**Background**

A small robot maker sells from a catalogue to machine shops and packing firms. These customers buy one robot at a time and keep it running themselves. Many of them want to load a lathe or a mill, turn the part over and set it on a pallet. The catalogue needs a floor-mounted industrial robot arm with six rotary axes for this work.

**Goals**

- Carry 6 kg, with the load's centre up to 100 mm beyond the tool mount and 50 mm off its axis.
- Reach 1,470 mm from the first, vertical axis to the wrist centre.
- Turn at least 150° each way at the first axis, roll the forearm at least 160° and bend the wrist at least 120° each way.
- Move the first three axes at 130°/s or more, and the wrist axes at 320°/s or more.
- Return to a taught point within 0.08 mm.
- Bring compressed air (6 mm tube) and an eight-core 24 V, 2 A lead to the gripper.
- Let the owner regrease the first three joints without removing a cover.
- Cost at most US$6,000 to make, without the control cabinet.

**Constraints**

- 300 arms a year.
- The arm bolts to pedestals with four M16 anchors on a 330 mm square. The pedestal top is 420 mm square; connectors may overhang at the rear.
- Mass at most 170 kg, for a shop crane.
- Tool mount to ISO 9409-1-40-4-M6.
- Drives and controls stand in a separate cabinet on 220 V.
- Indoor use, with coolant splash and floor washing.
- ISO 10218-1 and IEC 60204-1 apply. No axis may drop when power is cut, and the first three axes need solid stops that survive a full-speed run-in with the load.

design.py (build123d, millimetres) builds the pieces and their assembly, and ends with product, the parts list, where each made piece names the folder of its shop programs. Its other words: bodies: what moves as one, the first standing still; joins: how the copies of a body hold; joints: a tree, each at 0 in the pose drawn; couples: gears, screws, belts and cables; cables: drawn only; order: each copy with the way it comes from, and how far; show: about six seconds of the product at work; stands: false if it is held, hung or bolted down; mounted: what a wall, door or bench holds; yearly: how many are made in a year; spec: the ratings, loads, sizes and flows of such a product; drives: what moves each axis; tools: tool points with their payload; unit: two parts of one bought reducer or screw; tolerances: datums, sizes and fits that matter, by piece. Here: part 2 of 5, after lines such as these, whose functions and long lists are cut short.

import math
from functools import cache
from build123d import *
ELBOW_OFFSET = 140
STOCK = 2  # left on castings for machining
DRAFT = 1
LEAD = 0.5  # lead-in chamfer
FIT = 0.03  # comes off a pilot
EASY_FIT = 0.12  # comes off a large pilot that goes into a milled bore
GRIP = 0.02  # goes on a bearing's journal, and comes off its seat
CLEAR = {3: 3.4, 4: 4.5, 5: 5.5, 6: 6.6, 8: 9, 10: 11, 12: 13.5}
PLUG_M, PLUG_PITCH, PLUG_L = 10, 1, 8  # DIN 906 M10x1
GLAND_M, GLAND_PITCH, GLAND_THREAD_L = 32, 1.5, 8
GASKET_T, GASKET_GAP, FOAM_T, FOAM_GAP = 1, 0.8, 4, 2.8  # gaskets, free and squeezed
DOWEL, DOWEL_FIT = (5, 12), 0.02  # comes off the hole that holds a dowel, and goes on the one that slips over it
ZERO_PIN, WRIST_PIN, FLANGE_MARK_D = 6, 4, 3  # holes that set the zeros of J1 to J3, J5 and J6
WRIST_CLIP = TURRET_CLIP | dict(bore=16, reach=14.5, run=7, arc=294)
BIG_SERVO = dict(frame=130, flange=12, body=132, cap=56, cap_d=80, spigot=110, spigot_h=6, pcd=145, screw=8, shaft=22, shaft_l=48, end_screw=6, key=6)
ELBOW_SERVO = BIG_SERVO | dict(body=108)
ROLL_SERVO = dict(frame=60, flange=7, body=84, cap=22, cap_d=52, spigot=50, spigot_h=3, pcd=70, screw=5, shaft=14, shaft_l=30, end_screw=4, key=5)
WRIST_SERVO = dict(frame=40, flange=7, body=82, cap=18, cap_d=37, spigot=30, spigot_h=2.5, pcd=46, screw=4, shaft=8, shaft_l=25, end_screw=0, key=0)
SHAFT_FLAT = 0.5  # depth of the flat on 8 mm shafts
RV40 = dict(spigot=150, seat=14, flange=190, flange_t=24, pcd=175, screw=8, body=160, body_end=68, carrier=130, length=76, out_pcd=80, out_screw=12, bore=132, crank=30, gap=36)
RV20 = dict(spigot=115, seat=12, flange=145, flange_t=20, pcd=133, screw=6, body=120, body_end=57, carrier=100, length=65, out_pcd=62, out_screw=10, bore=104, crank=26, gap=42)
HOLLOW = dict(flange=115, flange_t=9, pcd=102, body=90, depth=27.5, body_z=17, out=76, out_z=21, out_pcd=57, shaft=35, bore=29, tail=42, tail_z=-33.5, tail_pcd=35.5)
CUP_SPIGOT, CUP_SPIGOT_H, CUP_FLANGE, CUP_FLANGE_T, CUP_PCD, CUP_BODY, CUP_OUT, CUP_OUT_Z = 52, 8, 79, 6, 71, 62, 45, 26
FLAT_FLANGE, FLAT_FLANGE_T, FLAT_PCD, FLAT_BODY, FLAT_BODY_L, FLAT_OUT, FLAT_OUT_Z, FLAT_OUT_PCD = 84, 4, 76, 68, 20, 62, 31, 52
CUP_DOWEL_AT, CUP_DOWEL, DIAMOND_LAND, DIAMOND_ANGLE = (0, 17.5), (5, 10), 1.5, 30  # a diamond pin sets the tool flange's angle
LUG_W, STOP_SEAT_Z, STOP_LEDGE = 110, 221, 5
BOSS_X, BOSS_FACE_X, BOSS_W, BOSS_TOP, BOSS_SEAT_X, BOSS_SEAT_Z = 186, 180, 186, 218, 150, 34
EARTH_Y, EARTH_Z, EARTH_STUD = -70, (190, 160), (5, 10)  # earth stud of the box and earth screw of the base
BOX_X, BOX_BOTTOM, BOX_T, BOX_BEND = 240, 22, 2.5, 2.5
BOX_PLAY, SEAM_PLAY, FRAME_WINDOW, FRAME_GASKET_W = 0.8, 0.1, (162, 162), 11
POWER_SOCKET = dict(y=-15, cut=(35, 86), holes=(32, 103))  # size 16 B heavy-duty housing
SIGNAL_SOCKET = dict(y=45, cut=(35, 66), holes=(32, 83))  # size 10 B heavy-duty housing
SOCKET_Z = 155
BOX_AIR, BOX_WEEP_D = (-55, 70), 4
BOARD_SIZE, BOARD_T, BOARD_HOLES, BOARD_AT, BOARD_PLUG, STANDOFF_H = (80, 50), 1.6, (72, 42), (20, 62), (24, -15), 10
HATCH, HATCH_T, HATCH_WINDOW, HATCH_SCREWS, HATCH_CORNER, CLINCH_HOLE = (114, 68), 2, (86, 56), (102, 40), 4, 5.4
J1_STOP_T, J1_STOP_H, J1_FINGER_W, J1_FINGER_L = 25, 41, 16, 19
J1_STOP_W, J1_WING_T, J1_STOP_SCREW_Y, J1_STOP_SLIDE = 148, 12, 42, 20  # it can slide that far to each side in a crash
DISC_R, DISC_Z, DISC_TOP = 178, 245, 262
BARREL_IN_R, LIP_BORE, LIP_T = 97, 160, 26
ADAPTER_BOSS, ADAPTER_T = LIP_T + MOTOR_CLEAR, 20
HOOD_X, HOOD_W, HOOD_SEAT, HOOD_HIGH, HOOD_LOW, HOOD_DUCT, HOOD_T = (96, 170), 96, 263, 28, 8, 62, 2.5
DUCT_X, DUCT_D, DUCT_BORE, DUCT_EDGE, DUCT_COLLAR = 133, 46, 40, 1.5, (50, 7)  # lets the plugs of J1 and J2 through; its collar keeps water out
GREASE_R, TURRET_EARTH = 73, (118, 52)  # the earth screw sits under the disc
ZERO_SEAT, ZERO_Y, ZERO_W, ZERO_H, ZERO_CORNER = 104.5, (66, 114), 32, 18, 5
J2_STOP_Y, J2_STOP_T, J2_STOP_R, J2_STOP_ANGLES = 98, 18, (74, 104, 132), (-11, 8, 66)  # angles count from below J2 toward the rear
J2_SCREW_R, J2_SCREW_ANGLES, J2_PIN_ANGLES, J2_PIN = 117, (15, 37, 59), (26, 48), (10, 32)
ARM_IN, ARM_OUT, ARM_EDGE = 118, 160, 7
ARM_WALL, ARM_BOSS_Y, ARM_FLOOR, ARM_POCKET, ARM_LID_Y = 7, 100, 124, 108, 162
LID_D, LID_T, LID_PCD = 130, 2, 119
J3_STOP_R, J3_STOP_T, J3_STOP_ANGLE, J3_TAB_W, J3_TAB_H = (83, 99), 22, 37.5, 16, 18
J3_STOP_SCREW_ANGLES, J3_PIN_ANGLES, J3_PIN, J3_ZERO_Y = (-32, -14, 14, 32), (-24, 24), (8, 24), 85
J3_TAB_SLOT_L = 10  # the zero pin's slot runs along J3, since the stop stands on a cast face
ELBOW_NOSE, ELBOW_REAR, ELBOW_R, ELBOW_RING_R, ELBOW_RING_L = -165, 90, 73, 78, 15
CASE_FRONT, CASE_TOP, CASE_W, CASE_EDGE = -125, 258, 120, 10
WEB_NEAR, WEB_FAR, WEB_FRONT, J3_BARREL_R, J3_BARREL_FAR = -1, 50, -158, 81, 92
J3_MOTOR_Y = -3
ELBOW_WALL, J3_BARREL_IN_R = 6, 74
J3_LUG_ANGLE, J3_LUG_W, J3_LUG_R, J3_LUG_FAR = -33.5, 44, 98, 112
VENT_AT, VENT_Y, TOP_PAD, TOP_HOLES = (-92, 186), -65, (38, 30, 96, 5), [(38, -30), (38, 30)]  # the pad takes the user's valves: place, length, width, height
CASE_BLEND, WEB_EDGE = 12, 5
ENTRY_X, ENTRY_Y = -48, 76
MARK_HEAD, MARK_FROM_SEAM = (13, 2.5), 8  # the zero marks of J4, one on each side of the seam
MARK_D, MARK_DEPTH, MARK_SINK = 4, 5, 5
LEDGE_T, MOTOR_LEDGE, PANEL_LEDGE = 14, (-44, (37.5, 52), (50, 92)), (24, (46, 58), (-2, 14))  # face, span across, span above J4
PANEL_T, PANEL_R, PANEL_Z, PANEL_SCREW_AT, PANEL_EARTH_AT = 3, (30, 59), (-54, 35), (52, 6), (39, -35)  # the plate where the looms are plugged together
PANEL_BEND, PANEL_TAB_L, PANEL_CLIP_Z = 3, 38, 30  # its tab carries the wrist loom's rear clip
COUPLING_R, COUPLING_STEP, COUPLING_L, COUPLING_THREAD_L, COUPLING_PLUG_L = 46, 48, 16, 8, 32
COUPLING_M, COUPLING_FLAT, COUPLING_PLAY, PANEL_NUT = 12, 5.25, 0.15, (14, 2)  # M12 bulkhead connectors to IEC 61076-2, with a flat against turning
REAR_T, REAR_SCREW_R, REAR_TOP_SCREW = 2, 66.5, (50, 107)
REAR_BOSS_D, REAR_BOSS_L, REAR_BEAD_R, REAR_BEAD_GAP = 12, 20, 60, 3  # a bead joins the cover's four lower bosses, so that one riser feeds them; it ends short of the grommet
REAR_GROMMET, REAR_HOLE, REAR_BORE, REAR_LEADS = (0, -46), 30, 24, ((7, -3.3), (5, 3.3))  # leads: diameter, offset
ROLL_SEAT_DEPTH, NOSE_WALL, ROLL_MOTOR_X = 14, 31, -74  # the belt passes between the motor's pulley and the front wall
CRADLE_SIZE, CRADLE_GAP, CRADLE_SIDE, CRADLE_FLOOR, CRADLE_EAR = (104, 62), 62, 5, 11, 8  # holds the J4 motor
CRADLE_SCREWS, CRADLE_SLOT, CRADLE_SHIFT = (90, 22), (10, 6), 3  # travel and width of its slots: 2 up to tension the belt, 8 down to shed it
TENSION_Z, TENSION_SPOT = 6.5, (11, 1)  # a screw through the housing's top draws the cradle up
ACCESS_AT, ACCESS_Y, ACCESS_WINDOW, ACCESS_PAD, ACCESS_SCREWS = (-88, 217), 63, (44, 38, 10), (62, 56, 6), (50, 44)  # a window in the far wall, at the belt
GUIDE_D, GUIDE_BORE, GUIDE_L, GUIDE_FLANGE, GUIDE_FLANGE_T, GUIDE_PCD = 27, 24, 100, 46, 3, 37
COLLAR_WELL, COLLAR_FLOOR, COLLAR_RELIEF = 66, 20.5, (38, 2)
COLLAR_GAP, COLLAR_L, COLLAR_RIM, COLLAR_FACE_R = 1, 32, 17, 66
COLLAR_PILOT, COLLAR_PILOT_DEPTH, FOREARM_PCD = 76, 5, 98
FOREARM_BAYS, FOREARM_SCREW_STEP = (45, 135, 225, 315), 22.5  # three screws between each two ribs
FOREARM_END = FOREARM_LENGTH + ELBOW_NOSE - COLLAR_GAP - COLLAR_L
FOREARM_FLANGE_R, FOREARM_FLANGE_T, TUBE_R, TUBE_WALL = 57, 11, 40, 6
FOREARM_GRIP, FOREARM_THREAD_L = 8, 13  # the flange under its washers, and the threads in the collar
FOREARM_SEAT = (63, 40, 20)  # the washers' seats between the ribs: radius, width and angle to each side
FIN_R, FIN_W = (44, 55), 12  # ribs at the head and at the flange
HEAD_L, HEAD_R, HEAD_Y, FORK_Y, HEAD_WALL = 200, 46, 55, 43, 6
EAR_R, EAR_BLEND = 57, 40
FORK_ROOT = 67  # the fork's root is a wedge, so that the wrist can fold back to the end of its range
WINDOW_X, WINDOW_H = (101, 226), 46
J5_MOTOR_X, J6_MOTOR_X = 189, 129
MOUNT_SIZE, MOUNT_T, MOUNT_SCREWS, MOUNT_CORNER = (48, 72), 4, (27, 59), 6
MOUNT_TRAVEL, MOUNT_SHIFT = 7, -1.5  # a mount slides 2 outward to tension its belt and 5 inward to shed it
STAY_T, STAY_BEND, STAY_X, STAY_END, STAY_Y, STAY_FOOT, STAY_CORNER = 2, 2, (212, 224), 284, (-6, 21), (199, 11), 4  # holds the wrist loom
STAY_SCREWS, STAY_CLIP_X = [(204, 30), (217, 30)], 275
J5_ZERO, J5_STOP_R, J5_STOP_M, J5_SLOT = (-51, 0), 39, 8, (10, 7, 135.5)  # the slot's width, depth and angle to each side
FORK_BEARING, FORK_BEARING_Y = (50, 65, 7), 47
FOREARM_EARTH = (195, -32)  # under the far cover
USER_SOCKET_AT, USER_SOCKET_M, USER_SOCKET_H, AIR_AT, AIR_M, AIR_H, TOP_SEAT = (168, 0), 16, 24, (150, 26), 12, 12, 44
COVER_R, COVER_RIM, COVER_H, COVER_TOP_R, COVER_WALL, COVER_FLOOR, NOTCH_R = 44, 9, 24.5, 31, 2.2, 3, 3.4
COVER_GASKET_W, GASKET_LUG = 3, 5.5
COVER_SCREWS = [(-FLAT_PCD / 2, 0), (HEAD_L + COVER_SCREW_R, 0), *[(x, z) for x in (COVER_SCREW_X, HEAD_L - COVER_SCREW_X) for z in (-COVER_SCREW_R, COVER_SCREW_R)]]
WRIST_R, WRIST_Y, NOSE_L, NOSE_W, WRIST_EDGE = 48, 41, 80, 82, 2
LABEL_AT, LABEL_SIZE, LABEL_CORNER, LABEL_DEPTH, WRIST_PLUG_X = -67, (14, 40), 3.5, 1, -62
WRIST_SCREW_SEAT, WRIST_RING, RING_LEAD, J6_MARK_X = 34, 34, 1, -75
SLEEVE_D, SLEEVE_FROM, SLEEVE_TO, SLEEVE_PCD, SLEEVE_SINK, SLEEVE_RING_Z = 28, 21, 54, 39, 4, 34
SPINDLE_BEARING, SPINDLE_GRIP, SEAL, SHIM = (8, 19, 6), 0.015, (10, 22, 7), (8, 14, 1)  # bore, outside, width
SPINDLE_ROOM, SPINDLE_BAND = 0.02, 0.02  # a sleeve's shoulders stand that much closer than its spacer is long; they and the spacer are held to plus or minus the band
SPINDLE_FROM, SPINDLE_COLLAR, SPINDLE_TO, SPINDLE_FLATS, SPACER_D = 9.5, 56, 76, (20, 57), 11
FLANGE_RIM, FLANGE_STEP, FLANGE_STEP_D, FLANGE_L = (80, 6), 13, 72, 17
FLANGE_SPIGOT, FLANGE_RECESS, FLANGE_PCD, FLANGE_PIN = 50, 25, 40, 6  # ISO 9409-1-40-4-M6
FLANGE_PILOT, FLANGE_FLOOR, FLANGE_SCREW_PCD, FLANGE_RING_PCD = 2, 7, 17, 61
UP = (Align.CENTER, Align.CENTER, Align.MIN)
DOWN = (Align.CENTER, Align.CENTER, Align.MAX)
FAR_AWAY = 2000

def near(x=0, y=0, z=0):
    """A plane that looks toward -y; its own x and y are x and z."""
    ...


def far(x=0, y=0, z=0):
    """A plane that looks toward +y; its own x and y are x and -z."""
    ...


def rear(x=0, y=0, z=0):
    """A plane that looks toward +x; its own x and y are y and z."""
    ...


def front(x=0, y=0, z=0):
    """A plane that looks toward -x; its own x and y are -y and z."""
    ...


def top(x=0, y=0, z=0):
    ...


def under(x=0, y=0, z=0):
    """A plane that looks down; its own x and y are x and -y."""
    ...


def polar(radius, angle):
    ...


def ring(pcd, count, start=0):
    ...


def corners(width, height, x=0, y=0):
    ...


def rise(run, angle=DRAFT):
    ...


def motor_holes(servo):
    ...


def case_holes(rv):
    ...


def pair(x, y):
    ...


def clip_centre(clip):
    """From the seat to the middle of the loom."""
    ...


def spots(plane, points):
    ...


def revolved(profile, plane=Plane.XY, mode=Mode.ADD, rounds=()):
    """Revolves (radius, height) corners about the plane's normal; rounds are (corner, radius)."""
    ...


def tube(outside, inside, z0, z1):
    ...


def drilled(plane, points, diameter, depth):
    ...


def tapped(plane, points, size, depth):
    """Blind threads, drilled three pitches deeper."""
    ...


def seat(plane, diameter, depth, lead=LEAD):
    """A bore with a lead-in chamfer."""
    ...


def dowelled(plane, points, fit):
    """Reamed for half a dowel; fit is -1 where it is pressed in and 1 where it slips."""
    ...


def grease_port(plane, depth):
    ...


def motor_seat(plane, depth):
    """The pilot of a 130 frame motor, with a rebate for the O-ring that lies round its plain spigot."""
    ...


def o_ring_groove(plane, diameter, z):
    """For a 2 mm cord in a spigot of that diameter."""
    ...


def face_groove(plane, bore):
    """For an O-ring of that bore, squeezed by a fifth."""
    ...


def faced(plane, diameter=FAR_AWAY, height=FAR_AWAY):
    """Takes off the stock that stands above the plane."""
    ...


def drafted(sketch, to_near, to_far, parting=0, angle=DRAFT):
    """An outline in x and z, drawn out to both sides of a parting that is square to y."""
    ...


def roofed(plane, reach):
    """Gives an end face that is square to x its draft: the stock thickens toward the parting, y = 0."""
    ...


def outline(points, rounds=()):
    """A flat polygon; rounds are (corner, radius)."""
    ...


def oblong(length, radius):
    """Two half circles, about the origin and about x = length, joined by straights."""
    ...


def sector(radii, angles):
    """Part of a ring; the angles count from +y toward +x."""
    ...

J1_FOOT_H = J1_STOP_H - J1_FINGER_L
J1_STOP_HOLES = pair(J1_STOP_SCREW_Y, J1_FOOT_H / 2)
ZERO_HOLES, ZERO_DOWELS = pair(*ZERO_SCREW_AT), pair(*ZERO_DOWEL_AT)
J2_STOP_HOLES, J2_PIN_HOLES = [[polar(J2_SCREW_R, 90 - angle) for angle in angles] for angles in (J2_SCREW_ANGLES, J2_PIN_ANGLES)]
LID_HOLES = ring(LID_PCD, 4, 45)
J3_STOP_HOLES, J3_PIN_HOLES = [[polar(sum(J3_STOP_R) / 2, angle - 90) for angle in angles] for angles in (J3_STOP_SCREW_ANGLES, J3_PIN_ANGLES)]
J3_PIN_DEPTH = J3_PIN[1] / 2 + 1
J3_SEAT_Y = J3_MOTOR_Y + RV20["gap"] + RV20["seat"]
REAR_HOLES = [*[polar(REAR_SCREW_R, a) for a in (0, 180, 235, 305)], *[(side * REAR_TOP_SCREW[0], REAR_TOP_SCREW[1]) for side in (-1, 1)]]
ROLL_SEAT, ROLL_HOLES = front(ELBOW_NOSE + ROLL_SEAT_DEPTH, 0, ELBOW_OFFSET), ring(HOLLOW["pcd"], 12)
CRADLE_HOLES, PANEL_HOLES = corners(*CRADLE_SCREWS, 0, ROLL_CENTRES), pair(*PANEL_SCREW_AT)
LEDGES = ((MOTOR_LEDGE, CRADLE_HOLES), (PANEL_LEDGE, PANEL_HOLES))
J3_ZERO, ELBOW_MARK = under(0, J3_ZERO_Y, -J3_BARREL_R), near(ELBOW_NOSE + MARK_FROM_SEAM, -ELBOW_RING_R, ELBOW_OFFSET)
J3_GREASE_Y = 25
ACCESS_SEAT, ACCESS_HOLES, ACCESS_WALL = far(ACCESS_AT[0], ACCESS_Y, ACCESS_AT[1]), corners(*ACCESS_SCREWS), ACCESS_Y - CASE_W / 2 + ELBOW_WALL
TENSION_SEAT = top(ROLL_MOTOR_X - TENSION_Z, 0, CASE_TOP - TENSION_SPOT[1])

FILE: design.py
@cache
def elbow_outside():
    end = ELBOW_REAR + 2 * STOCK
    with BuildPart() as case:
        drafted(outline([(CASE_FRONT, ELBOW_OFFSET), (end + 1, ELBOW_OFFSET), (end + 1, CASE_TOP), (CASE_FRONT, CASE_TOP)], [(3, CASE_EDGE + 4)]), -CASE_W / 2, CASE_W / 2)
        sides = case.edges().group_by(Axis.Y)
        fillet([e for e in sides[0] + sides[-1] if e.center().X < ELBOW_REAR and e.center().Z > ELBOW_OFFSET + 1], CASE_EDGE)
    with BuildSketch() as web:
        with BuildLine():
            touch = math.degrees(math.atan2(100, WEB_FRONT) + math.acos((J3_BARREL_R - 1) / math.hypot(100, WEB_FRONT)))
            Polyline(polar(J3_BARREL_R - 1, touch), (WEB_FRONT, 100), (J3_BARREL_R - 1, 100), (J3_BARREL_R - 1, 0), (0, 0), close=True)
        make_face()
    with BuildPart() as part:
        ring_end = ELBOW_NOSE + ELBOW_RING_L
        revolved([(0, ELBOW_NOSE - 2 * STOCK), (ELBOW_RING_R, ELBOW_NOSE - 2 * STOCK), (ELBOW_RING_R, ring_end), (ELBOW_R, ring_end + 6), (ELBOW_R, end), (0, end)], rear(z=ELBOW_OFFSET).rotated((30, 0, 0)))
        add(case.part)
        fillet(part.edges(Select.NEW).filter_by(lambda e: e.center().X < ELBOW_REAR), CASE_BLEND)
        roofed(front(ELBOW_NOSE, 0, ELBOW_OFFSET), ELBOW_RING_R)
        roofed(rear(ELBOW_REAR, 0, ELBOW_OFFSET), ELBOW_R)
        with BuildPart() as wedge:
            drafted(web.sketch, WEB_NEAR, WEB_FAR)
            fillet(wedge.edges().group_by(Axis.Y)[-1].sort_by(SortBy.LENGTH)[-2], WEB_EDGE)
        revolved([(0, J3_MOTOR_Y - STOCK), (J3_BARREL_R - 1.5, J3_MOTOR_Y - STOCK), (J3_BARREL_R, WEB_NEAR + 1), (J3_BARREL_R - rise(J3_BARREL_FAR), J3_BARREL_FAR), (0, J3_BARREL_FAR)], far())
        with BuildSketch(far(y=WEB_FAR - 10).rotated((0, J3_LUG_ANGLE, 0))):  # meets the J3 stop
            with Locations((0, -J3_LUG_R + 14)):
                RectangleRounded(J3_LUG_W, 28, 4)
        extrude(amount=J3_LUG_FAR - WEB_FAR + 10, taper=DRAFT)
        with Locations(far(ENTRY_X, 45, ELBOW_OFFSET)):
            Cone(24, 22, ENTRY_Y + STOCK - 45, align=UP)
        with Locations(near(VENT_AT[0], -50, VENT_AT[1])):
            Cone(11, 10, -VENT_Y + STOCK - 50, align=UP)
        with BuildSketch(ACCESS_SEAT.offset(-ACCESS_WALL)):
            RectangleRounded(*ACCESS_PAD)
        extrude(amount=ACCESS_WALL + STOCK, taper=DRAFT)
        x, length, width, height = TOP_PAD
        drafted(outline([(x + dx, CASE_TOP + dz) for dx, dz in ((-length / 2 - height, -3), (length / 2 + height, -3), (length / 2, height), (-length / 2, height))], [(2, 3), (3, 3)]), -width / 2, width / 2)
    return part.part


@cache
def elbow_cores(prints=30):
    """The J4 room, with its ledges and screw bosses left standing, and the J3 barrel."""
    end, r = ELBOW_REAR + prints, HOLLOW["body"] / 2 - STOCK
    with BuildPart() as room:
        wall = ELBOW_NOSE + NOSE_WALL
        revolved([(0, ELBOW_NOSE - prints), (r, ELBOW_NOSE - prints), (r, wall), (ELBOW_R - ELBOW_WALL, wall), (ELBOW_R - ELBOW_WALL, end), (0, end)], rear(z=ELBOW_OFFSET).rotated((30, 0, 0)), rounds=[(3, 8)])
        height = CASE_TOP - ELBOW_WALL - ELBOW_OFFSET
        with BuildSketch(rear(CASE_FRONT + ELBOW_WALL + 1, 0, ELBOW_OFFSET + height / 2)):
            RectangleRounded(CASE_W - 2 * ELBOW_WALL, height, 12)
        extrude(amount=end - CASE_FRONT - ELBOW_WALL - 1)
        with BuildSketch(ACCESS_SEAT.offset(-ACCESS_WALL - 1)):
            RectangleRounded(*ACCESS_WINDOW)
        extrude(amount=prints)
        with spots(rear(ELBOW_REAR + STOCK, 0, ELBOW_OFFSET), REAR_HOLES):
            Cylinder(REAR_BOSS_D / 2, REAR_BOSS_L + STOCK, align=DOWN, mode=Mode.SUBTRACT)
        extrude(rear(ELBOW_REAR - REAR_BOSS_L, 0, ELBOW_OFFSET).location * sector((REAR_BEAD_R, ELBOW_R), (90, 270)), REAR_BOSS_L - REAR_BEAD_GAP, dir=(1, 0, 0), mode=Mode.SUBTRACT)
        for (x, (y0, y1), (z0, z1)), _ in LEDGES:
            with spots(rear(x - 2, 0, ELBOW_OFFSET), pair(y0 + 20, (z0 + z1) / 2)):
                Box(40, z1 - z0, LEDGE_T - 2, align=DOWN, mode=Mode.SUBTRACT)
            with spots(rear(x, 0, ELBOW_OFFSET), pair((y0 + y1) / 2, (z0 + z1) / 2)):
                Box(y1 - y0, z1 - z0, 2 * STOCK, mode=Mode.SUBTRACT)
    with BuildPart() as barrel:
        r = ELBOW_SERVO["spigot"] / 2 - STOCK
        revolved([(0, J3_MOTOR_Y - prints), (r, J3_MOTOR_Y - prints), (r, J3_SEAT_Y + STOCK), (J3_BARREL_IN_R, J3_SEAT_Y + STOCK), (J3_BARREL_IN_R, J3_LUG_FAR + 10), (0, J3_LUG_FAR + 10)], far())
    return room.part, barrel.part


def mark_hole(plane):
    """The countersunk hole of a zero mark."""
    r, sink = MARK_D / 2, MARK_SINK / 2
    revolved([(0, 1), (sink + 1, 1), (r, r - sink), (r, -MARK_DEPTH), (0, -MARK_DEPTH)], plane, Mode.SUBTRACT)


MOTOR_PAD_TOP = ELBOW_SERVO["frame"] / 2 + 1


def make_elbow_housing():
    with BuildPart() as part:
        add(elbow_outside())
        add(elbow_cores(), mode=Mode.SUBTRACT)
        nose, back = front(ELBOW_NOSE, 0, ELBOW_OFFSET), rear(ELBOW_REAR, 0, ELBOW_OFFSET)
        faced(nose)
        faced(back)
        drilled(nose, [(0, 0)], HOLLOW["flange"] + 2, ROLL_SEAT_DEPTH)
        seat(ROLL_SEAT, HOLLOW["body"], NOSE_WALL - ROLL_SEAT_DEPTH)
        tapped(ROLL_SEAT, ROLL_HOLES, 4, 12)
        tapped(back, REAR_HOLES, 4, 10)
        for (x, (_, y), (z0, z1)), holes in LEDGES:
            with Locations(rear(x, 0, ELBOW_OFFSET + (z0 + z1) / 2)):
                Box(2 * y + 1, z1 - z0 + 1, STOCK + 1, align=UP, mode=Mode.SUBTRACT)
            drilled(rear(x, 0, ELBOW_OFFSET), holes, 5, LEDGE_T)
        with Locations((0, J3_MOTOR_Y, MOTOR_PAD_TOP)):
            Box(3 * J3_BARREL_R, STOCK + 1, 3 * J3_BARREL_R, align=(Align.CENTER, Align.MAX, Align.MAX), mode=Mode.SUBTRACT)
        motor_seat(near(y=J3_MOTOR_Y), J3_SEAT_Y - RV20["seat"] - J3_MOTOR_Y)
        tapped(near(y=J3_MOTOR_Y), motor_holes(ELBOW_SERVO), 8, 16)
        faced(far(y=J3_SEAT_Y), RV20["flange"] + 1, STOCK + 1)
        seat(far(y=J3_SEAT_Y), RV20["spigot"], RV20["seat"] + 2)
        tapped(far(y=J3_SEAT_Y), case_holes(RV20), 6, 13)
        for plane, diameter, size in ((far(ENTRY_X, ENTRY_Y, ELBOW_OFFSET), 50, GLAND_M), (near(VENT_AT[0], VENT_Y, VENT_AT[1]), 21, PLUG_M)):
            faced(plane, diameter, STOCK + 1)
            drilled(plane, [(0, 0)], size, 18)
        with Locations(ACCESS_SEAT):
            Box(*ACCESS_PAD[:2], STOCK, align=UP, mode=Mode.SUBTRACT)
        drilled(ACCESS_SEAT, ACCESS_HOLES, 4, ACCESS_WALL)
        faced(TENSION_SEAT, *TENSION_SPOT)
        drilled(TENSION_SEAT, [(0, 0)], CLEAR[4], ELBOW_WALL)
        drilled(rear(J3_BARREL_R, J3_GREASE_Y, -10), [(0, 0)], PLUG_M, 32)
        tapped(top(z=CASE_TOP + TOP_PAD[3]), TOP_HOLES, 4, 6)
        mark_hole(ELBOW_MARK)
        drilled(J3_ZERO, [(0, 0)], ZERO_PIN, J3_BARREL_R - J3_BARREL_IN_R + 1)
    return part.part


# ---- Forearm
FLANGE_FRONT = FOREARM_END - FOREARM_FLANGE_T
FOREARM_HOLES = [polar(FOREARM_PCD / 2, bay + k * FOREARM_SCREW_STEP) for bay in FOREARM_BAYS for k in (-1, 0, 1)]
FOREARM_SPIGOT_L = COLLAR_PILOT_DEPTH - 1
FOREARM_DOWEL, WASHER_SEAT = rear(FOREARM_END, -FOREARM_PCD / 2), front(FOREARM_END - FOREARM_GRIP)
J5_SEAT_Y = FLAT_FLANGE_T - HEAD_Y
J5_HOLES = ring(FLAT_PCD, 12, 180)  # the first is also the nose screw of the near cover
MOUNTS = ((J5_MOTOR_X, -1, near), (J6_MOTOR_X, 1, far))
FORK_SHOULDER_D = FORK_BEARING[1] - 3
MOUNT_POCKET = (MOUNT_SIZE[0] + MOUNT_TRAVEL + 2, MOUNT_SIZE[1] + 1)


def flange_front(y):
    """The forearm flange thins away from the parting, for draft."""
    return FLANGE_FRONT + rise(abs(y))


@cache
def forearm_outside():
    with BuildSketch() as head:
        add(oblong(HEAD_L, HEAD_R))
        Circle(EAR_R)
        fillet(head.vertices().filter_by_position(Axis.X, 1, EAR_R), EAR_BLEND)
    with BuildPart() as part:
        drafted(head.sketch, -HEAD_Y - STOCK, HEAD_Y + STOCK)
        end = FOREARM_END + FOREARM_SPIGOT_L + STOCK
        revolved([(0, HEAD_L), (TUBE_R, HEAD_L), (TUBE_R, FLANGE_FRONT + 1), (COLLAR_PILOT / 2 + 3, FLANGE_FRONT + 1), (COLLAR_PILOT / 2 + 3, end), (0, end)], rear().rotated((45, 0, 0)))
        with BuildPart():
            with Locations(rear(FLANGE_FRONT - 1)):
                Cylinder(FOREARM_FLANGE_R, FOREARM_FLANGE_T + 2 * STOCK + 1, align=UP)
            roofed(rear(FOREARM_END), FOREARM_FLANGE_R)
            with BuildSketch(top(z=-60)):
                Polygon((FLANGE_FRONT, 0), (flange_front(60), 60), (FLANGE_FRONT - 5, 60), (FLANGE_FRONT - 5, -60), (flange_front(60), -60), align=None)
            extrude(amount=120, mode=Mode.SUBTRACT)
        for turn in (0, 90, 180, 270):  # four ribs that rise toward the flange
            for x, tip in zip((HEAD_L + 10, FLANGE_FRONT + 2), FIN_R):
                with BuildSketch(rear(x).rotated((turn, 0, 0))) as rib:
                    Polygon((TUBE_R - 4, -FIN_W / 2 - 1), (tip, -FIN_W / 2 + 1), (tip, FIN_W / 2 - 1), (TUBE_R - 4, FIN_W / 2 + 1), align=None)
                    fillet(rib.vertices().group_by(Axis.X)[-1], 4)
            loft()
    return part.part


@cache
def forearm_cores(prints=30):
    """The motor room with the tube's bore, and the gap of the fork."""
    reach = EAR_R + prints
    with BuildPart() as room:
        extrude(near().location * oblong(HEAD_L, HEAD_R - HEAD_WALL - 1), FORK_Y, both=True)
        wall = FORK_ROOT + HEAD_WALL * 1.5
        extrude(near().location * outline([(-reach, -reach), (wall + reach, -reach), (wall, 0), (wall + reach, reach), (-reach, reach)], [(2, 10)]), FORK_Y, both=True, mode=Mode.SUBTRACT)
        with BuildSketch(near(sum(WINDOW_X) / 2)):
            RectangleRounded(WINDOW_X[1] - WINDOW_X[0], WINDOW_H, 5)
        extrude(amount=HEAD_Y + prints, both=True)
        with Locations(rear(HEAD_L)):
            Cylinder(TUBE_R - TUBE_WALL, FOREARM_END + prints - HEAD_L, align=UP)
    with BuildPart() as fork:
        extrude(near().location * outline([(-reach, -reach), (FORK_ROOT + reach, -reach), (FORK_ROOT, 0), (FORK_ROOT + reach, reach), (-reach, reach)], [(2, 10)]), FORK_Y, both=True)
        with Locations(near()):
            Cylinder(FORK_SHOULDER_D / 2 - STOCK, 2 * (HEAD_Y + prints))
    return room.part, fork.part


def make_forearm():
    with BuildPart() as part:
        add(forearm_outside())
        add(forearm_cores(), mode=Mode.SUBTRACT)
        with Locations((HEAD_L / 2, -HEAD_Y - 5, 0), (HEAD_L / 2, HEAD_Y + 5, 0)):
            Box(HEAD_L + 2 * EAR_R + 10, 10, 2 * EAR_R + 10, mode=Mode.SUBTRACT)
        r, end = (COLLAR_PILOT - EASY_FIT) / 2, FOREARM_SPIGOT_L
        revolved([(0, end), (r - LEAD, end), (r, end - LEAD), (r, 0), (70, 0), (70, 20), (0, 20)], rear(FOREARM_END), Mode.SUBTRACT)
        radius, width, angle = FOREARM_SEAT
        for middle in FOREARM_BAYS:
            with BuildSketch(WASHER_SEAT):
                with BuildLine() as path:
                    CenterArc((0, 0), radius, middle - angle, 2 * angle)
                SlotArc(path.edge(), width)
            extrude(amount=FOREARM_FLANGE_T, mode=Mode.SUBTRACT)
        drilled(rear(FOREARM_END), FOREARM_HOLES, CLEAR[5], FOREARM_GRIP)
        drilled(near(y=-HEAD_Y), [(0, 0)], FLAT_FLANGE + 1, FLAT_FLANGE_T)
        seat(near(y=J5_SEAT_Y), FLAT_BODY, HEAD_Y - FORK_Y)
        drilled(near(y=J5_SEAT_Y), J5_HOLES, 3, HEAD_Y - FORK_Y)
        seat(far(y=HEAD_Y), FORK_BEARING[1] - GRIP, HEAD_Y - FORK_BEARING_Y)
        drilled(far(y=HEAD_Y), [(0, 0)], FORK_SHOULDER_D, HEAD_Y - FORK_Y)
        for x, side, plane in MOUNTS:
            with BuildSketch(plane(x + MOUNT_SHIFT, side * HEAD_Y)):
                RectangleRounded(*MOUNT_POCKET, MOUNT_CORNER - 0.5)
            extrude(amount=-MOUNT_T, mode=Mode.SUBTRACT)
            drilled(plane(x + MOUNT_SHIFT, side * HEAD_Y), corners(*MOUNT_SCREWS), 4, HEAD_Y - FORK_Y)
            tapped(plane(y=side * HEAD_Y), COVER_SCREWS[side < 0:], 3, 8)
        for points, diameter in (([FOREARM_EARTH], 5), (STAY_SCREWS, 4), ([(J5_STOP_R, 0)], J5_STOP_M), ([J5_ZERO], WRIST_PIN)):
            drilled(far(y=HEAD_Y), points, diameter, HEAD_Y - FORK_Y)
        dowelled(FOREARM_DOWEL, [(0, 0)], 1)
        for point, size in ((USER_SOCKET_AT, USER_SOCKET_M), (AIR_AT, AIR_M)):
            faced(top(*point, TOP_SEAT), size + 6, 5)
            drilled(top(z=TOP_SEAT), [point], size, HEAD_WALL + 1)
    return part.part


# ---- Turned pieces
ADAPTER_L, ADAPTER_FLOOR = ADAPTER_BOSS + ADAPTER_T, ADAPTER_BOSS - 1  # the floor stands off the reducer's case, so that grease passes
ADAPTER_INLET = under(GREASE_R)


def make_motor_adapter():
    """Joins a 130 frame motor to a size 40 reducer; the motor's face is z = 0."""
    boss, rim, pocket = (LIP_BORE - EASY_FIT) / 2, RV40["flange"] / 2, RV40["spigot"] / 2
    with BuildPart() as part:
        revolved([(0, 0), (boss - LEAD, 0), (boss, LEAD), (boss, ADAPTER_BOSS), (rim, ADAPTER_BOSS), (rim, ADAPTER_L - LEAD), (rim - LEAD, ADAPTER_L), (0, ADAPTER_L)])
        seat(top(z=ADAPTER_L), 2 * pocket, ADAPTER_L - ADAPTER_FLOOR, RING_LEAD)
        motor_seat(under(), ADAPTER_FLOOR)
        drilled(top(z=ADAPTER_L), case_holes(RV40), CLEAR[8], ADAPTER_T)
        tapped(under(), motor_holes(BIG_SERVO), 8, 16)
        grease_port(ADAPTER_INLET, ADAPTER_FLOOR + 1)
    return part.part


COLLAR_BODY_Z, COLLAR_SEAT = HOLLOW["body_z"] - ROLL_SEAT_DEPTH, HOLLOW["out_z"] - ROLL_SEAT_DEPTH - COLLAR_GAP
OUTPUT_HOLES, GUIDE_HOLES, COLLAR_DOWEL = ring(HOLLOW["out_pcd"], 12), ring(GUIDE_PCD, 3), top(FOREARM_PCD / 2, 0, COLLAR_L)
COLLAR_MARK = rear(ELBOW_RING_R, 0, MARK_FROM_SEAM)


def make_roll_collar():
    """Sits on the J4 reducer's output and turns with the forearm; z runs forward from the seam."""
    with BuildPart() as part:
        revolved([(0, 0), (ELBOW_RING_R - 1, 0), (ELBOW_RING_R, 1), (ELBOW_RING_R, COLLAR_RIM - LEAD), (ELBOW_RING_R - LEAD, COLLAR_RIM), (COLLAR_FACE_R + 3, COLLAR_RIM + 3),
                  (COLLAR_FACE_R, COLLAR_L - LEAD), (COLLAR_FACE_R - LEAD, COLLAR_L), (0, COLLAR_L)])
        drilled(under(), [(0, 0)], HOLLOW["body"] + 2, COLLAR_BODY_Z)
        seat(under(z=COLLAR_BODY_Z), HOLLOW["out"], COLLAR_SEAT - COLLAR_BODY_Z)
        drilled(under(z=COLLAR_SEAT), [(0, 0)], *COLLAR_RELIEF)
        seat(top(z=COLLAR_L), COLLAR_PILOT, COLLAR_PILOT_DEPTH)
        drilled(top(z=COLLAR_L), [(0, 0)], COLLAR_WELL, COLLAR_L - COLLAR_FLOOR)
        seat(top(z=COLLAR_FLOOR), GUIDE_D + EASY_FIT, COLLAR_FLOOR)
        drilled(top(z=COLLAR_FLOOR), OUTPUT_HOLES, CLEAR[4], COLLAR_FLOOR)
        tapped(top(z=COLLAR_FLOOR), GUIDE_HOLES, 3, 8)
        tapped(top(z=COLLAR_L), FOREARM_HOLES, 5, FOREARM_THREAD_L)
        dowelled(COLLAR_DOWEL, [(0, 0)], -1)
        mark_hole(COLLAR_MARK)
    return part.part


def make_guide_tube():
    """Keeps the wrist loom off the J4 reducer's fast shaft; its flange stands on z = 0."""
    bore, outside, flange = GUIDE_BORE / 2, GUIDE_D / 2, GUIDE_FLANGE / 2
    with BuildPart() as part:
        revolved([(bore + 2, GUIDE_FLANGE_T), (bore, GUIDE_FLANGE_T - 2), (bore, 2 - GUIDE_L), (bore + 0.8, -GUIDE_L), (outside, -GUIDE_L), (outside, 0), (flange, 0), (flange, GUIDE_FLANGE_T)])
        drilled(top(z=GUIDE_FLANGE_T), GUIDE_HOLES, CLEAR[3], GUIDE_FLANGE_T)
    return part.part


def make_zero_mark():
    """J4 is at zero when the two heads stand in line; the head's underside is z = 0."""
    shank, head, height, end = (MARK_D - FIT) / 2, MARK_HEAD[0] / 2, MARK_HEAD[1], LEAD - MARK_DEPTH
    with BuildPart() as part:
        revolved([(0, end), (shank - LEAD, end), (shank, end + LEAD), (shank, 0), (head, 0), (head, height), (0, height)])
    return part.part


DUCT_L = HOOD_SEAT - DISC_Z


def make_duct_collar():
    """Lines the turret's duct and stands above the hood's seat, z = 0; it is bonded in with sealant."""
    bore, spigot, rim, height = DUCT_BORE / 2, (DUCT_D - EASY_FIT) / 2, DUCT_COLLAR[0] / 2, DUCT_COLLAR[1]
    with BuildPart() as part:
        revolved([(bore + DUCT_EDGE, height), (bore, height - DUCT_EDGE), (bore, DUCT_EDGE - DUCT_L), (bore + DUCT_EDGE, -DUCT_L), (spigot - LEAD, -DUCT_L), (spigot, LEAD - DUCT_L), (spigot, 0), (rim, 0), (rim, height)])
    return part.part


SLEEVE_HOLES = ring(SLEEVE_PCD, 4)
SLEEVE_BORE, SLEEVE_SINK_D = 16, 6.5
SLEEVE_SEATS = (SLEEVE_FROM + SPINDLE_BEARING[2], SLEEVE_TO - SEAL[2] - 1 - SPINDLE_BEARING[2])
SLEEVE_SHOULDERS = (SLEEVE_SEATS[0], SLEEVE_SEATS[1] - SPINDLE_ROOM)

def make_spindle_sleeve():
    """Holds a mitre gear's spindle and seals the gears' room; its flange is also the wrist's trunnion. z counts from the wrist centre."""
    body, rim = (SLEEVE_D - FIT) / 2, (FORK_BEARING[0] - FIT) / 2
    with BuildPart() as part:
        revolved([(SLEEVE_BORE / 2, SLEEVE_FROM), (body - LEAD, SLEEVE_FROM), (body, SLEEVE_FROM + LEAD), (body, WRIST_Y), (rim, WRIST_Y), (rim, SLEEVE_TO - LEAD), (rim - LEAD, SLEEVE_TO), (SLEEVE_BORE / 2, SLEEVE_TO)])
        seat(under(z=SLEEVE_FROM), SPINDLE_BEARING[1] - SPINDLE_GRIP, SLEEVE_SEATS[0] - SLEEVE_FROM)
        seat(top(z=SLEEVE_TO), SEAL[1], SEAL[2])
        seat(top(z=SLEEVE_TO - SEAL[2]), SPINDLE_BEARING[1] - SPINDLE_GRIP, SLEEVE_TO - SEAL[2] - SLEEVE_SHOULDERS[1])
        o_ring_groove(top(), SLEEVE_D, SLEEVE_RING_Z)
        drilled(top(z=SLEEVE_TO), SLEEVE_HOLES, CLEAR[3], SLEEVE_TO - WRIST_Y)
        drilled(top(z=SLEEVE_TO), SLEEVE_HOLES, SLEEVE_SINK_D, SLEEVE_SINK)
    return part.part


SPINDLE_SPACER_L, SPINDLE_SPACER_BORE = SLEEVE_SEATS[1] - SLEEVE_SEATS[0], SPINDLE_BEARING[0] + 0.2


def make_spindle_spacer():
    """Stands between the inner rings of a spindle's two bearings. Its length matches the sleeve's shoulders, so that the end screw doesn't load the balls."""
    with BuildPart() as part:
        tube(SPACER_D, SPINDLE_SPACER_BORE, 0, SPINDLE_SPACER_L)
    return part.part


SPINDLE_D, SPINDLE_SHOULDER = SPINDLE_BEARING[0] - 0.01, SLEEVE_SEATS[1] + SPINDLE_BEARING[2]
SPINDLE_FLAT_X = SPINDLE_BEARING[0] / 2 - SHAFT_FLAT


def make_wrist_spindle():
    """An end screw draws the mitre gear, its shim, the inner rings and the spacer against the collar.
    The seal runs on the collar, which is induction-hardened to 55 HRC and plunge-ground."""
    r, collar = SPINDLE_D / 2, SEAL[0] / 2
    with BuildPart() as part:
        revolved([(0, SPINDLE_FROM), (r - LEAD, SPINDLE_FROM), (r, SPINDLE_FROM + LEAD), (r, SPINDLE_SHOULDER), (collar, SPINDLE_SHOULDER), (collar, SPINDLE_COLLAR - 1), (collar - 0.3, SPINDLE_COLLAR), (r, SPINDLE_COLLAR),
                  (r, SPINDLE_TO - LEAD), (r - LEAD, SPINDLE_TO), (0, SPINDLE_TO)])
        for z, align in zip(SPINDLE_FLATS, (Align.MAX, Align.MIN)):
            with Locations((SPINDLE_FLAT_X, 0, z)):
                Box(5, 10, 30, align=(Align.MIN, Align.CENTER, align), mode=Mode.SUBTRACT)
        tapped(top(z=SPINDLE_TO), [(0, 0)], 3, 9)
        tapped(under(z=SPINDLE_FROM), [(0, 0)], 5, 10)
    return part.part


FLANGE_HOLES, FLANGE_SCREWS, FLANGE_RING = ring(FLANGE_PCD, 4, 45), ring(FLANGE_SCREW_PCD, 6), ring(FLANGE_RING_PCD, 8, 22.5)
FLANGE_PIN_AT = [(FLANGE_PCD / 2, 0)]
FLANGE_DOWEL, FLANGE_MARK = under(*CUP_DOWEL_AT, FLANGE_PILOT), near(0, -FLANGE_RIM[0] / 2, FLANGE_RIM[1] / 2)


def make_tool_flange():
    rim, step, spigot = FLANGE_RIM[0] / 2, FLANGE_STEP_D / 2, (FLANGE_SPIGOT - FIT) / 2
    with BuildPart() as part:
        revolved([(0, 0), (rim - LEAD, 0), (rim, LEAD), (rim, FLANGE_RIM[1] - LEAD), (rim - LEAD, FLANGE_RIM[1]), (step, FLANGE_RIM[1]), (step, FLANGE_STEP - 1), (step - 1, FLANGE_STEP), (spigot, FLANGE_STEP),
                  (spigot, FLANGE_L - LEAD), (spigot - LEAD, FLANGE_L), (0, FLANGE_L)])
        seat(under(), CUP_OUT, FLANGE_PILOT)
        seat(top(z=FLANGE_L), FLANGE_RECESS, FLANGE_L - FLANGE_FLOOR)
        drilled(top(z=FLANGE_FLOOR), FLANGE_SCREWS, CLEAR[4], FLANGE_FLOOR)
        tapped(top(z=FLANGE_L), FLANGE_HOLES, 6, 8)
        drilled(top(z=FLANGE_L), FLANGE_PIN_AT, FLANGE_PIN, 8)
        drilled(FLANGE_DOWEL, [(0, 0)], CUP_DOWEL[0] - DOWEL_FIT, CUP_DOWEL[1] / 2 + 1)
        drilled(top(z=FLANGE_STEP), FLANGE_RING, 5, FLANGE_STEP)
        drilled(FLANGE_MARK, [(0, 0)], FLANGE_MARK_D, MARK_DEPTH)
    return part.part


# ---- Milled pieces
CUP_HOLES = ring(CUP_PCD, 6)
CRADLE_REACH, CRADLE_SLOTS = MOTOR_LEDGE[0] - ROLL_MOTOR_X, corners(*CRADLE_SCREWS, 0, CRADLE_SHIFT)
TENSION_THREAD, TENSION_THREAD_L = far(0, CRADLE_SIZE[1] / 2, TENSION_Z), (CRADLE_SIZE[1] - ROLL_SERVO["spigot"]) / 2 + 1


def make_motor_cradle():
    """Holds the J4 motor, whose face is z = 0. It slides on the ledges to tension the belt, and comes out with the motor through the rear cover."""
    inner, outer, tip, back = CRADLE_GAP / 2, CRADLE_GAP / 2 + CRADLE_SIDE, CRADLE_SIZE[0] / 2, -CRADLE_REACH - CRADLE_EAR
    half = [(inner, 0), (inner, back), (tip, back), (tip, -CRADLE_REACH), (outer, -CRADLE_REACH), (outer, CRADLE_FLOOR)]
    with BuildPart() as part:
        extrude(near().location * outline(half + [(-x, z) for x, z in half[::-1]]), CRADLE_SIZE[1] / 2, both=True)
        seat(under(), ROLL_SERVO["spigot"], CRADLE_FLOOR)
        drilled(top(z=CRADLE_FLOOR), motor_holes(ROLL_SERVO), 5, CRADLE_FLOOR)
        drilled(TENSION_THREAD, [(0, 0)], 4, TENSION_THREAD_L)
        with BuildSketch(top(z=back)):
            with Locations(*CRADLE_SLOTS):
                SlotCenterToCenter(*CRADLE_SLOT, rotation=90)
        extrude(amount=CRADLE_EAR, mode=Mode.SUBTRACT)
    return part.part


WRIST_SCREWS = ring(FLAT_OUT_PCD, 4, 45)
WRIST_SINK_D, WRIST_POCKET, WRIST_PLUG_WAY = 9.5, (FLAT_BODY + 2, 11), 17
J5_OUTPUT_Y = J5_SEAT_Y + FLAT_OUT_Z
NOSE_SLEEVE_HOLES = ring(SLEEVE_PCD, 4, 45)
MITRE_PORTS = [under(z=-WRIST_R), rear(WRIST_R)]  # grease goes in at the first and out at the second
J6_MARK = under(J6_MARK_X, 0, -NOSE_W / 2)
NOSE_START = 90 + math.degrees(math.acos(NOSE_W / 2 / WRIST_R)) - 12  # where the flanks leave the barrel


def wrist_outline():
    x, z = polar(WRIST_R, NOSE_START)
    with BuildSketch(mode=Mode.PRIVATE) as shape:
        with BuildLine():
            ThreePointArc((x, z), (WRIST_R, 0), (x, -z))
            Polyline((x, -z), (-WRIST_R, -NOSE_W / 2), (-NOSE_L, -NOSE_W / 2), (-NOSE_L, NOSE_W / 2), (-WRIST_R, NOSE_W / 2), (x, z))
        make_face()
    return shape.sketch


def make_wrist_body():
    with BuildPart() as part:
        extrude(near().location * wrist_outline(), WRIST_Y, both=True)
        chamfer([e for group in (0, -1) for e in part.edges().group_by(Axis.Y)[group]], WRIST_EDGE)
        drilled(near(y=-WRIST_Y), [(0, 0)], *WRIST_POCKET)
        seat(near(y=WRIST_POCKET[1] - WRIST_Y), FLAT_OUT, J5_OUTPUT_Y + WRIST_Y - WRIST_POCKET[1])
        side, nose = far(y=WRIST_Y), front(-NOSE_L)
        seat(side, SLEEVE_D, WRIST_Y - J5_OUTPUT_Y, RING_LEAD)
        face_groove(near(y=J5_OUTPUT_Y), WRIST_RING)
        drilled(side, WRIST_SCREWS, CLEAR[5], WRIST_Y - J5_OUTPUT_Y)
        drilled(side, WRIST_SCREWS, WRIST_SINK_D, WRIST_Y - WRIST_SCREW_SEAT)
        tapped(side, SLEEVE_HOLES, 3, 9)
        seat(nose, CUP_SPIGOT, NOSE_L - WRIST_Y)
        seat(front(-WRIST_Y), SLEEVE_D, WRIST_Y, RING_LEAD)
        tapped(front(-WRIST_Y), NOSE_SLEEVE_HOLES, 3, 9)
        tapped(nose, CUP_HOLES, 4, 10)
        with BuildSketch(near(LABEL_AT, -WRIST_Y)):  # seat of the rating plate
            RectangleRounded(*LABEL_SIZE, LABEL_CORNER)
        extrude(amount=-LABEL_DEPTH, mode=Mode.SUBTRACT)
        width, depth, angle = J5_SLOT
        with BuildSketch(side):  # its ends meet the J5 stop screw
            with BuildLine() as path:
                CenterArc((0, 0), J5_STOP_R, -angle, 2 * angle)
            SlotArc(path.edge(), width)
        extrude(amount=-depth, mode=Mode.SUBTRACT)
        drilled(side, [J5_ZERO], WRIST_PIN, 2 * WRIST_PIN)
        drilled(J6_MARK, [(0, 0)], FLANGE_MARK_D, MARK_DEPTH)
        for port in MITRE_PORTS:
            grease_port(port, WRIST_R - SLEEVE_D / 2 + 2)
        drilled(top(WRIST_PLUG_X, 0, NOSE_W / 2), [(0, 0)], PLUG_M, WRIST_PLUG_WAY)
    return part.part


J1_FINGER_ROOT = 2


def make_base_stop():
    """Its finger is in the way of the turret's dog. Two screws, set to 22 kN each, clamp its slotted wings to the base's bare ledge:
    in a crash it slides at 10.6 kN or more, if the friction is at least 0.12, and can take up 210 J. It is then set back, with new screws."""
    half = [(J1_STOP_W / 2, 0), (J1_STOP_W / 2, J1_FOOT_H), (J1_FINGER_W / 2, J1_FOOT_H), (J1_FINGER_W / 2, J1_STOP_H)]
    with BuildPart() as part:
        extrude(outline(half + [(-x, y) for x, y in half[::-1]], [(2, J1_FINGER_ROOT), (5, J1_FINGER_ROOT)]), J1_STOP_T, dir=(0, 0, 1))
        with spots(top(z=J1_WING_T), pair(J1_FINGER_W / 2 + J1_FINGER_ROOT + J1_STOP_W / 2, 0)):
            Box(J1_STOP_W, 2 * J1_STOP_H, J1_STOP_T, align=UP, mode=Mode.SUBTRACT)
        with Locations((0, J1_FOOT_H, 0)):  # clears the turret's disc
            Box(J1_STOP_W, J1_FINGER_L, STOP_LEDGE, align=(Align.CENTER, Align.MIN, Align.MIN), mode=Mode.SUBTRACT)
        with BuildSketch():
            with Locations(*J1_STOP_HOLES):
                SlotCenterToCenter(2 * J1_STOP_SLIDE, CLEAR[10])
        extrude(amount=J1_WING_T, mode=Mode.SUBTRACT)
    return part.part


J2_STOP_SINK = (18, 10.5)


def shoulder_stop_outline():
    (inner, nose, outer), (first, heel, last) = J2_STOP_R, J2_STOP_ANGLES
    with BuildSketch(mode=Mode.PRIVATE) as shape:
        add(sector((inner, nose), (first, last)))
        add(sector((inner, outer), (heel, last)))
        fillet(shape.vertices().sort_by_distance((*polar(nose, 90 - heel), 0))[0], 12)
    return shape.sketch


def make_shoulder_stop():
    """Pinned and screwed to the turret below J2; each of its ends is in the way of the rib on the lower arm."""
    with BuildPart() as part:
        extrude(shoulder_stop_outline(), J2_STOP_T, dir=(0, 0, 1))
        drilled(top(z=J2_STOP_T), J2_STOP_HOLES, CLEAR[10], J2_STOP_T)
        drilled(top(z=J2_STOP_T), J2_STOP_HOLES, *J2_STOP_SINK)
        drilled(top(z=J2_STOP_T), J2_PIN_HOLES, J2_PIN[0] + DOWEL_FIT, J2_STOP_T)
    return part.part


ZERO_L, ZERO_SINK = ZERO_Y[1] - ZERO_Y[0], (9.5, 9)


def zero_block_outline():
    with BuildSketch(mode=Mode.PRIVATE) as shape:
        RectangleRounded(ZERO_W, ZERO_L, ZERO_CORNER, align=(Align.CENTER, Align.MIN))
    return shape.sketch


def make_zero_block():
    """Sits on the shoulder barrel; a pin through it and into the lower arm sets the zero of J2."""
    with BuildPart() as part:
        extrude(zero_block_outline(), ZERO_H, dir=(0, 0, 1))
        drilled(top(z=ZERO_H), ZERO_HOLES, CLEAR[5], ZERO_H)
        drilled(top(z=ZERO_H), ZERO_HOLES, *ZERO_SINK)
        drilled(near(z=ZERO_H / 2), [(0, 0)], ZERO_PIN, ZERO_L)
        dowelled(under(), [(x, -y) for x, y in ZERO_DOWELS], 1)
    return part.part


J3_STOP_SINK, J3_TAB_SLOT = (11, 14), near(0, -J3_STOP_R[1], ARM_IN - J3_ZERO_Y)


def elbow_stop_outline(width=FAR_AWAY):
    with BuildSketch(mode=Mode.PRIVATE) as shape:
        add(sector(J3_STOP_R, (180 - J3_STOP_ANGLE, 180 + J3_STOP_ANGLE)))
        Rectangle(width, FAR_AWAY, mode=Mode.INTERSECT)
    return shape.sketch


def make_elbow_stop():
    """A pin through the slot in its tab and into the elbow's barrel sets the zero of J3."""
    with BuildPart() as part:
        extrude(elbow_stop_outline(), J3_STOP_T, dir=(0, 0, 1))
        extrude(elbow_stop_outline(J3_TAB_W), J3_STOP_T + J3_TAB_H, dir=(0, 0, 1))
        drilled(top(z=J3_STOP_T), J3_STOP_HOLES, CLEAR[6], J3_STOP_T)
        drilled(top(z=J3_STOP_T), J3_STOP_HOLES, *J3_STOP_SINK)
        drilled(under(), [(x, -y) for x, y in J3_PIN_HOLES], J3_PIN[0] + DOWEL_FIT, J3_PIN_DEPTH)
        with BuildSketch(J3_TAB_SLOT):
            SlotOverall(J3_TAB_SLOT_L, ZERO_PIN, rotation=90)
        extrude(amount=J3_STOP_R[0] - J3_STOP_R[1] - 1, mode=Mode.SUBTRACT)
    return part.part


# ---- Sheet pieces
def make_stop_pad(width, height, thickness):
    with BuildPart() as part:
        with BuildSketch():
            RectangleRounded(width, height, 2)
        extrude(amount=thickness)
    return part.part


def make_hub_cover():
    with BuildPart() as part:
        Cylinder(LID_D / 2, LID_T, align=UP)
        drilled(top(z=LID_T), LID_HOLES, CLEAR[4], LID_T)
    return part.part


def make_hub_gasket():
    with BuildPart() as part:
        tube(LID_D, ARM_POCKET, 0, GASKET_T)
        drilled(top(z=GASKET_T), LID_HOLES, CLEAR[4], GASKET_T)
    return part.part


def elbow_cover_outline(inset=0):
    height = CASE_TOP - ELBOW_OFFSET - 1 - inset
    with BuildSketch(mode=Mode.PRIVATE) as shape:
        with Locations((0, height / 2)):
            RectangleRounded(CASE_W - 2 * inset, height, CASE_EDGE)
        Circle(ELBOW_R - inset)
    return shape.sketch


def make_elbow_cover():
    with BuildPart() as part:
        extrude(elbow_cover_outline(), REAR_T, dir=(0, 0, 1))
        drilled(top(z=REAR_T), REAR_HOLES, CLEAR[4], REAR_T)
        drilled(top(z=REAR_T), [REAR_GROMMET], REAR_HOLE, REAR_T)
    return part.part


def make_access_cover():
    """Closes the window through which the J4 belt is put on its pulley and plucked for tension."""
    with BuildPart() as part:
        with BuildSketch():
            RectangleRounded(*ACCESS_PAD)
        extrude(amount=REAR_T)
        drilled(top(z=REAR_T), ACCESS_HOLES, CLEAR[4], REAR_T)
    return part.part


def make_access_gasket():
    with BuildPart() as part:
        with BuildSketch():
            RectangleRounded(*ACCESS_PAD)
            RectangleRounded(*ACCESS_WINDOW, mode=Mode.SUBTRACT)
        extrude(amount=GASKET_T)
        drilled(top(z=GASKET_T), ACCESS_HOLES, CLEAR[4], GASKET_T)
    return part.part


def make_gasket(outside, inside, screws, size):
    """A band between two outlines, with a lug round each screw."""
    with BuildPart() as part:
        with BuildSketch():
            add(outside)
            add(inside, mode=Mode.SUBTRACT)
            with Locations(*screws):
                Circle(GASKET_LUG)
            add(outside, mode=Mode.INTERSECT)
        extrude(amount=GASKET_T)
        drilled(top(z=GASKET_T), screws, CLEAR[size], GASKET_T)
    return part.part


def make_elbow_gasket():
    return make_gasket(elbow_cover_outline(), elbow_cover_outline(ELBOW_WALL), REAR_HOLES, 4)


def make_belt_gasket():
    return make_gasket(oblong(HEAD_L, COVER_R), oblong(HEAD_L, COVER_R - COVER_GASKET_W), COVER_SCREWS, 3)


# From the near side round to the far one: J5 and J6 power, air, tool, the encoders of J5 and J6. No plug fits a socket of another kind.
COUPLING_KINDS = ("Wrist power", "Wrist power", "Air", "Tool lead", "Encoder", "Encoder")
COUPLING_ANGLES = [(k - (len(COUPLING_KINDS) - 1) / 2) * COUPLING_STEP - 90 for k in range(len(COUPLING_KINDS))]
COUPLING_AT = [polar(COUPLING_R, angle) for angle in COUPLING_ANGLES]
PANEL_EARTHS = pair(*PANEL_EARTH_AT)
PANEL_TAB_Y = -clip_centre(WRIST_CLIP)  # the clip holds the loom on J4's axis
PANEL_BEND_Y = PANEL_TAB_Y - PANEL_T - PANEL_BEND


def coupling_face():
    """The plate's flat part, as far as its tab's bend. Each socket has a D hole, except the air's, which is round."""
    (inner, outer), (low, high), (left, right) = PANEL_R, PANEL_Z, STAY_Y
    with BuildSketch(mode=Mode.PRIVATE) as d_hole:
        Circle(COUPLING_M / 2 + COUPLING_PLAY)
        split(bisect_by=rear(COUPLING_FLAT + COUPLING_PLAY), keep=Keep.BOTTOM)
    with BuildSketch(mode=Mode.PRIVATE) as shape:
        Circle(outer)
        add(outline(corners(3 * outer, high - low, 0, (low + high) / 2)), mode=Mode.INTERSECT)
        Circle(inner, mode=Mode.SUBTRACT)
        Rectangle(2 * inner, high, align=(Align.CENTER, Align.MIN), mode=Mode.SUBTRACT)
        fillet(shape.vertices().group_by(Axis.Y)[-1], 4)
        add(outline([(left, -inner), (right, -inner), (right, PANEL_BEND_Y), (left, PANEL_BEND_Y)]))
        for point, kind in zip(COUPLING_AT, COUPLING_KINDS):
            with Locations(point):
                if kind == "Air":
                    Circle(AIR_M / 2 + COUPLING_PLAY, mode=Mode.SUBTRACT)
                else:
                    add(d_hole.sketch, mode=Mode.SUBTRACT)
        with Locations(*PANEL_HOLES):
            Circle(CLEAR[5] / 2, mode=Mode.SUBTRACT)
    return shape.sketch


def make_coupling_plate():
    """A horseshoe round J4 behind the elbow's cover. The J4 motor comes out over it, and the leads of J3 pass under it."""
    (left, right), heel = STAY_Y, PANEL_T + PANEL_BEND
    with BuildPart() as part:
        extrude(coupling_face(), PANEL_T, dir=(0, 0, 1))
        with BuildSketch(rear(left, PANEL_BEND_Y, heel)):
            add(sector((PANEL_BEND, heel), (90, 180)))
            with Locations((PANEL_BEND, 0)):
                Rectangle(PANEL_T, PANEL_TAB_L - heel, align=Align.MIN)
        extrude(amount=right - left, dir=(1, 0, 0))
        drilled(far(WRIST_CLIP["reach"], PANEL_TAB_Y, PANEL_CLIP_Z), [(0, 0)], CLEAR[5], PANEL_T)
        drilled(top(z=PANEL_T), PANEL_EARTHS, 5, PANEL_T)
    return part.part


STAY_Z = STAY_BEND - WINDOW_H / 2  # its underside
STAY_CLIP_HOLE = (STAY_CLIP_X, WRIST_CLIP["reach"])


def stay_tongue():
    """In plan, from the bend through the window and back into the tube."""
    (x0, x1), (y0, y1), bend = STAY_X, STAY_Y, HEAD_Y - STAY_BEND
    return outline([(x0, bend), (x0, y0), (STAY_END, y0), (STAY_END, y1), (x1, y1), (x1, bend)], [(k, STAY_CORNER) for k in range(1, 5)])


def stay_foot():
    """On the forearm's far side; y counts downward."""
    (x0, x1), (toe, height), edge = STAY_X, STAY_FOOT, WINDOW_H / 2
    low = edge + 1 + height
    return outline([(x0, edge), (x0, edge + 1), (toe, edge + 1), (toe, low), (x1, low), (x1, edge)], [(2, STAY_CORNER), (3, STAY_CORNER), (4, 2 * STAY_CORNER)])


def make_loom_stay():
    """Holds the wrist loom's clip at the front end of the forearm's tube; origin at the wrist centre."""
    with BuildPart() as part:
        extrude(top(z=STAY_Z).location * stay_tongue(), STAY_T, dir=(0, 0, 1))
        extrude(far(y=HEAD_Y).location * stay_foot(), STAY_T, dir=(0, 1, 0))
        extrude(rear(STAY_X[0], HEAD_Y - STAY_BEND, -WINDOW_H / 2).location * sector((STAY_BEND, STAY_BEND + STAY_T), (0, 90)), STAY_X[1] - STAY_X[0], dir=(1, 0, 0))
        drilled(top(z=STAY_Z + STAY_T), [STAY_CLIP_HOLE], CLEAR[5], STAY_T)
        drilled(far(y=HEAD_Y + STAY_T), STAY_SCREWS, CLEAR[4], STAY_T)
    return part.part


MOUNT_MOTOR_HOLES = motor_holes(WRIST_SERVO)[::2]


def make_motor_mount():
    """Slides on its slots to tension a wrist belt."""
    with BuildPart() as part:
        with BuildSketch():
            RectangleRounded(*MOUNT_SIZE, MOUNT_CORNER)
            Circle(WRIST_SERVO["spigot"] / 2 + 0.15, mode=Mode.SUBTRACT)
            with Locations(*corners(*MOUNT_SCREWS)):
                SlotCenterToCenter(MOUNT_TRAVEL, CLEAR[4], mode=Mode.SUBTRACT)
        extrude(amount=MOUNT_T)
        drilled(top(z=MOUNT_T), MOUNT_MOTOR_HOLES, CLEAR[4], MOUNT_T)
    return part.part


BOX_W, BOX_H, BOX_MIDDLE = BOSS_W + BOX_PLAY + 2 * BOX_T, BOSS_TOP - BOX_BOTTOM, (BOSS_TOP + BOX_BOTTOM) / 2
BOX_SIDE, BOX_ROUND = BOX_X - BOSS_SEAT_X - 2, BOX_BEND + BOX_T
FRAME_W, FRAME_DEPTH = BOX_W - 2 * BOX_T - 2 * SEAM_PLAY, BOX_X - BOX_T - BOSS_FACE_X - FOAM_GAP
SOCKETS = [(socket, (socket["y"], SOCKET_Z - BOX_MIDDLE)) for socket in (POWER_SOCKET, SIGNAL_SOCKET)]
BOX_SOCKET_HOLES = [p for socket, centre in SOCKETS for p in corners(*socket["holes"], *centre)]
BOX_HATCH, BOX_EARTH = (BOARD_AT[0], BOARD_AT[1] - BOX_MIDDLE), (EARTH_Y, EARTH_Z[0] - BOX_MIDDLE)
BOX_HATCH_HOLES = corners(*HATCH_SCREWS, *BOX_HATCH)
BOX_AIR_HOLE, BOX_AIR_D, SOCKET_CORNER = (BOX_AIR[0], BOX_AIR[1] - BOX_MIDDLE), AIR_M + 0.5, 2


def box_openings():
    with BuildSketch(mode=Mode.PRIVATE) as shape:
        for socket, centre in SOCKETS:
            with Locations(centre):
                RectangleRounded(*socket["cut"], SOCKET_CORNER)
        with Locations(BOX_HATCH):
            RectangleRounded(*HATCH_WINDOW, HATCH_CORNER)
        for points, diameter in ((BOX_SOCKET_HOLES + BOX_HATCH_HOLES, CLINCH_HOLE), ([BOX_EARTH], EARTH_STUD[0]), ([BOX_AIR_HOLE], BOX_AIR_D)):
            with Locations(*points):
                Circle(diameter / 2)
    return shape.sketch


def channel(width, depth):
    """The section of a sheet with two bends; its outer back is y = 0 and its flanges point to -y."""
    half = [(width / 2, 0), (width / 2, -depth), (width / 2 - BOX_T, -depth), (width / 2 - BOX_T, -BOX_T)]
    return outline(half + [(-x, y) for x, y in half[::-1]], [(0, BOX_ROUND), (7, BOX_ROUND), (3, BOX_BEND), (4, BOX_BEND)])
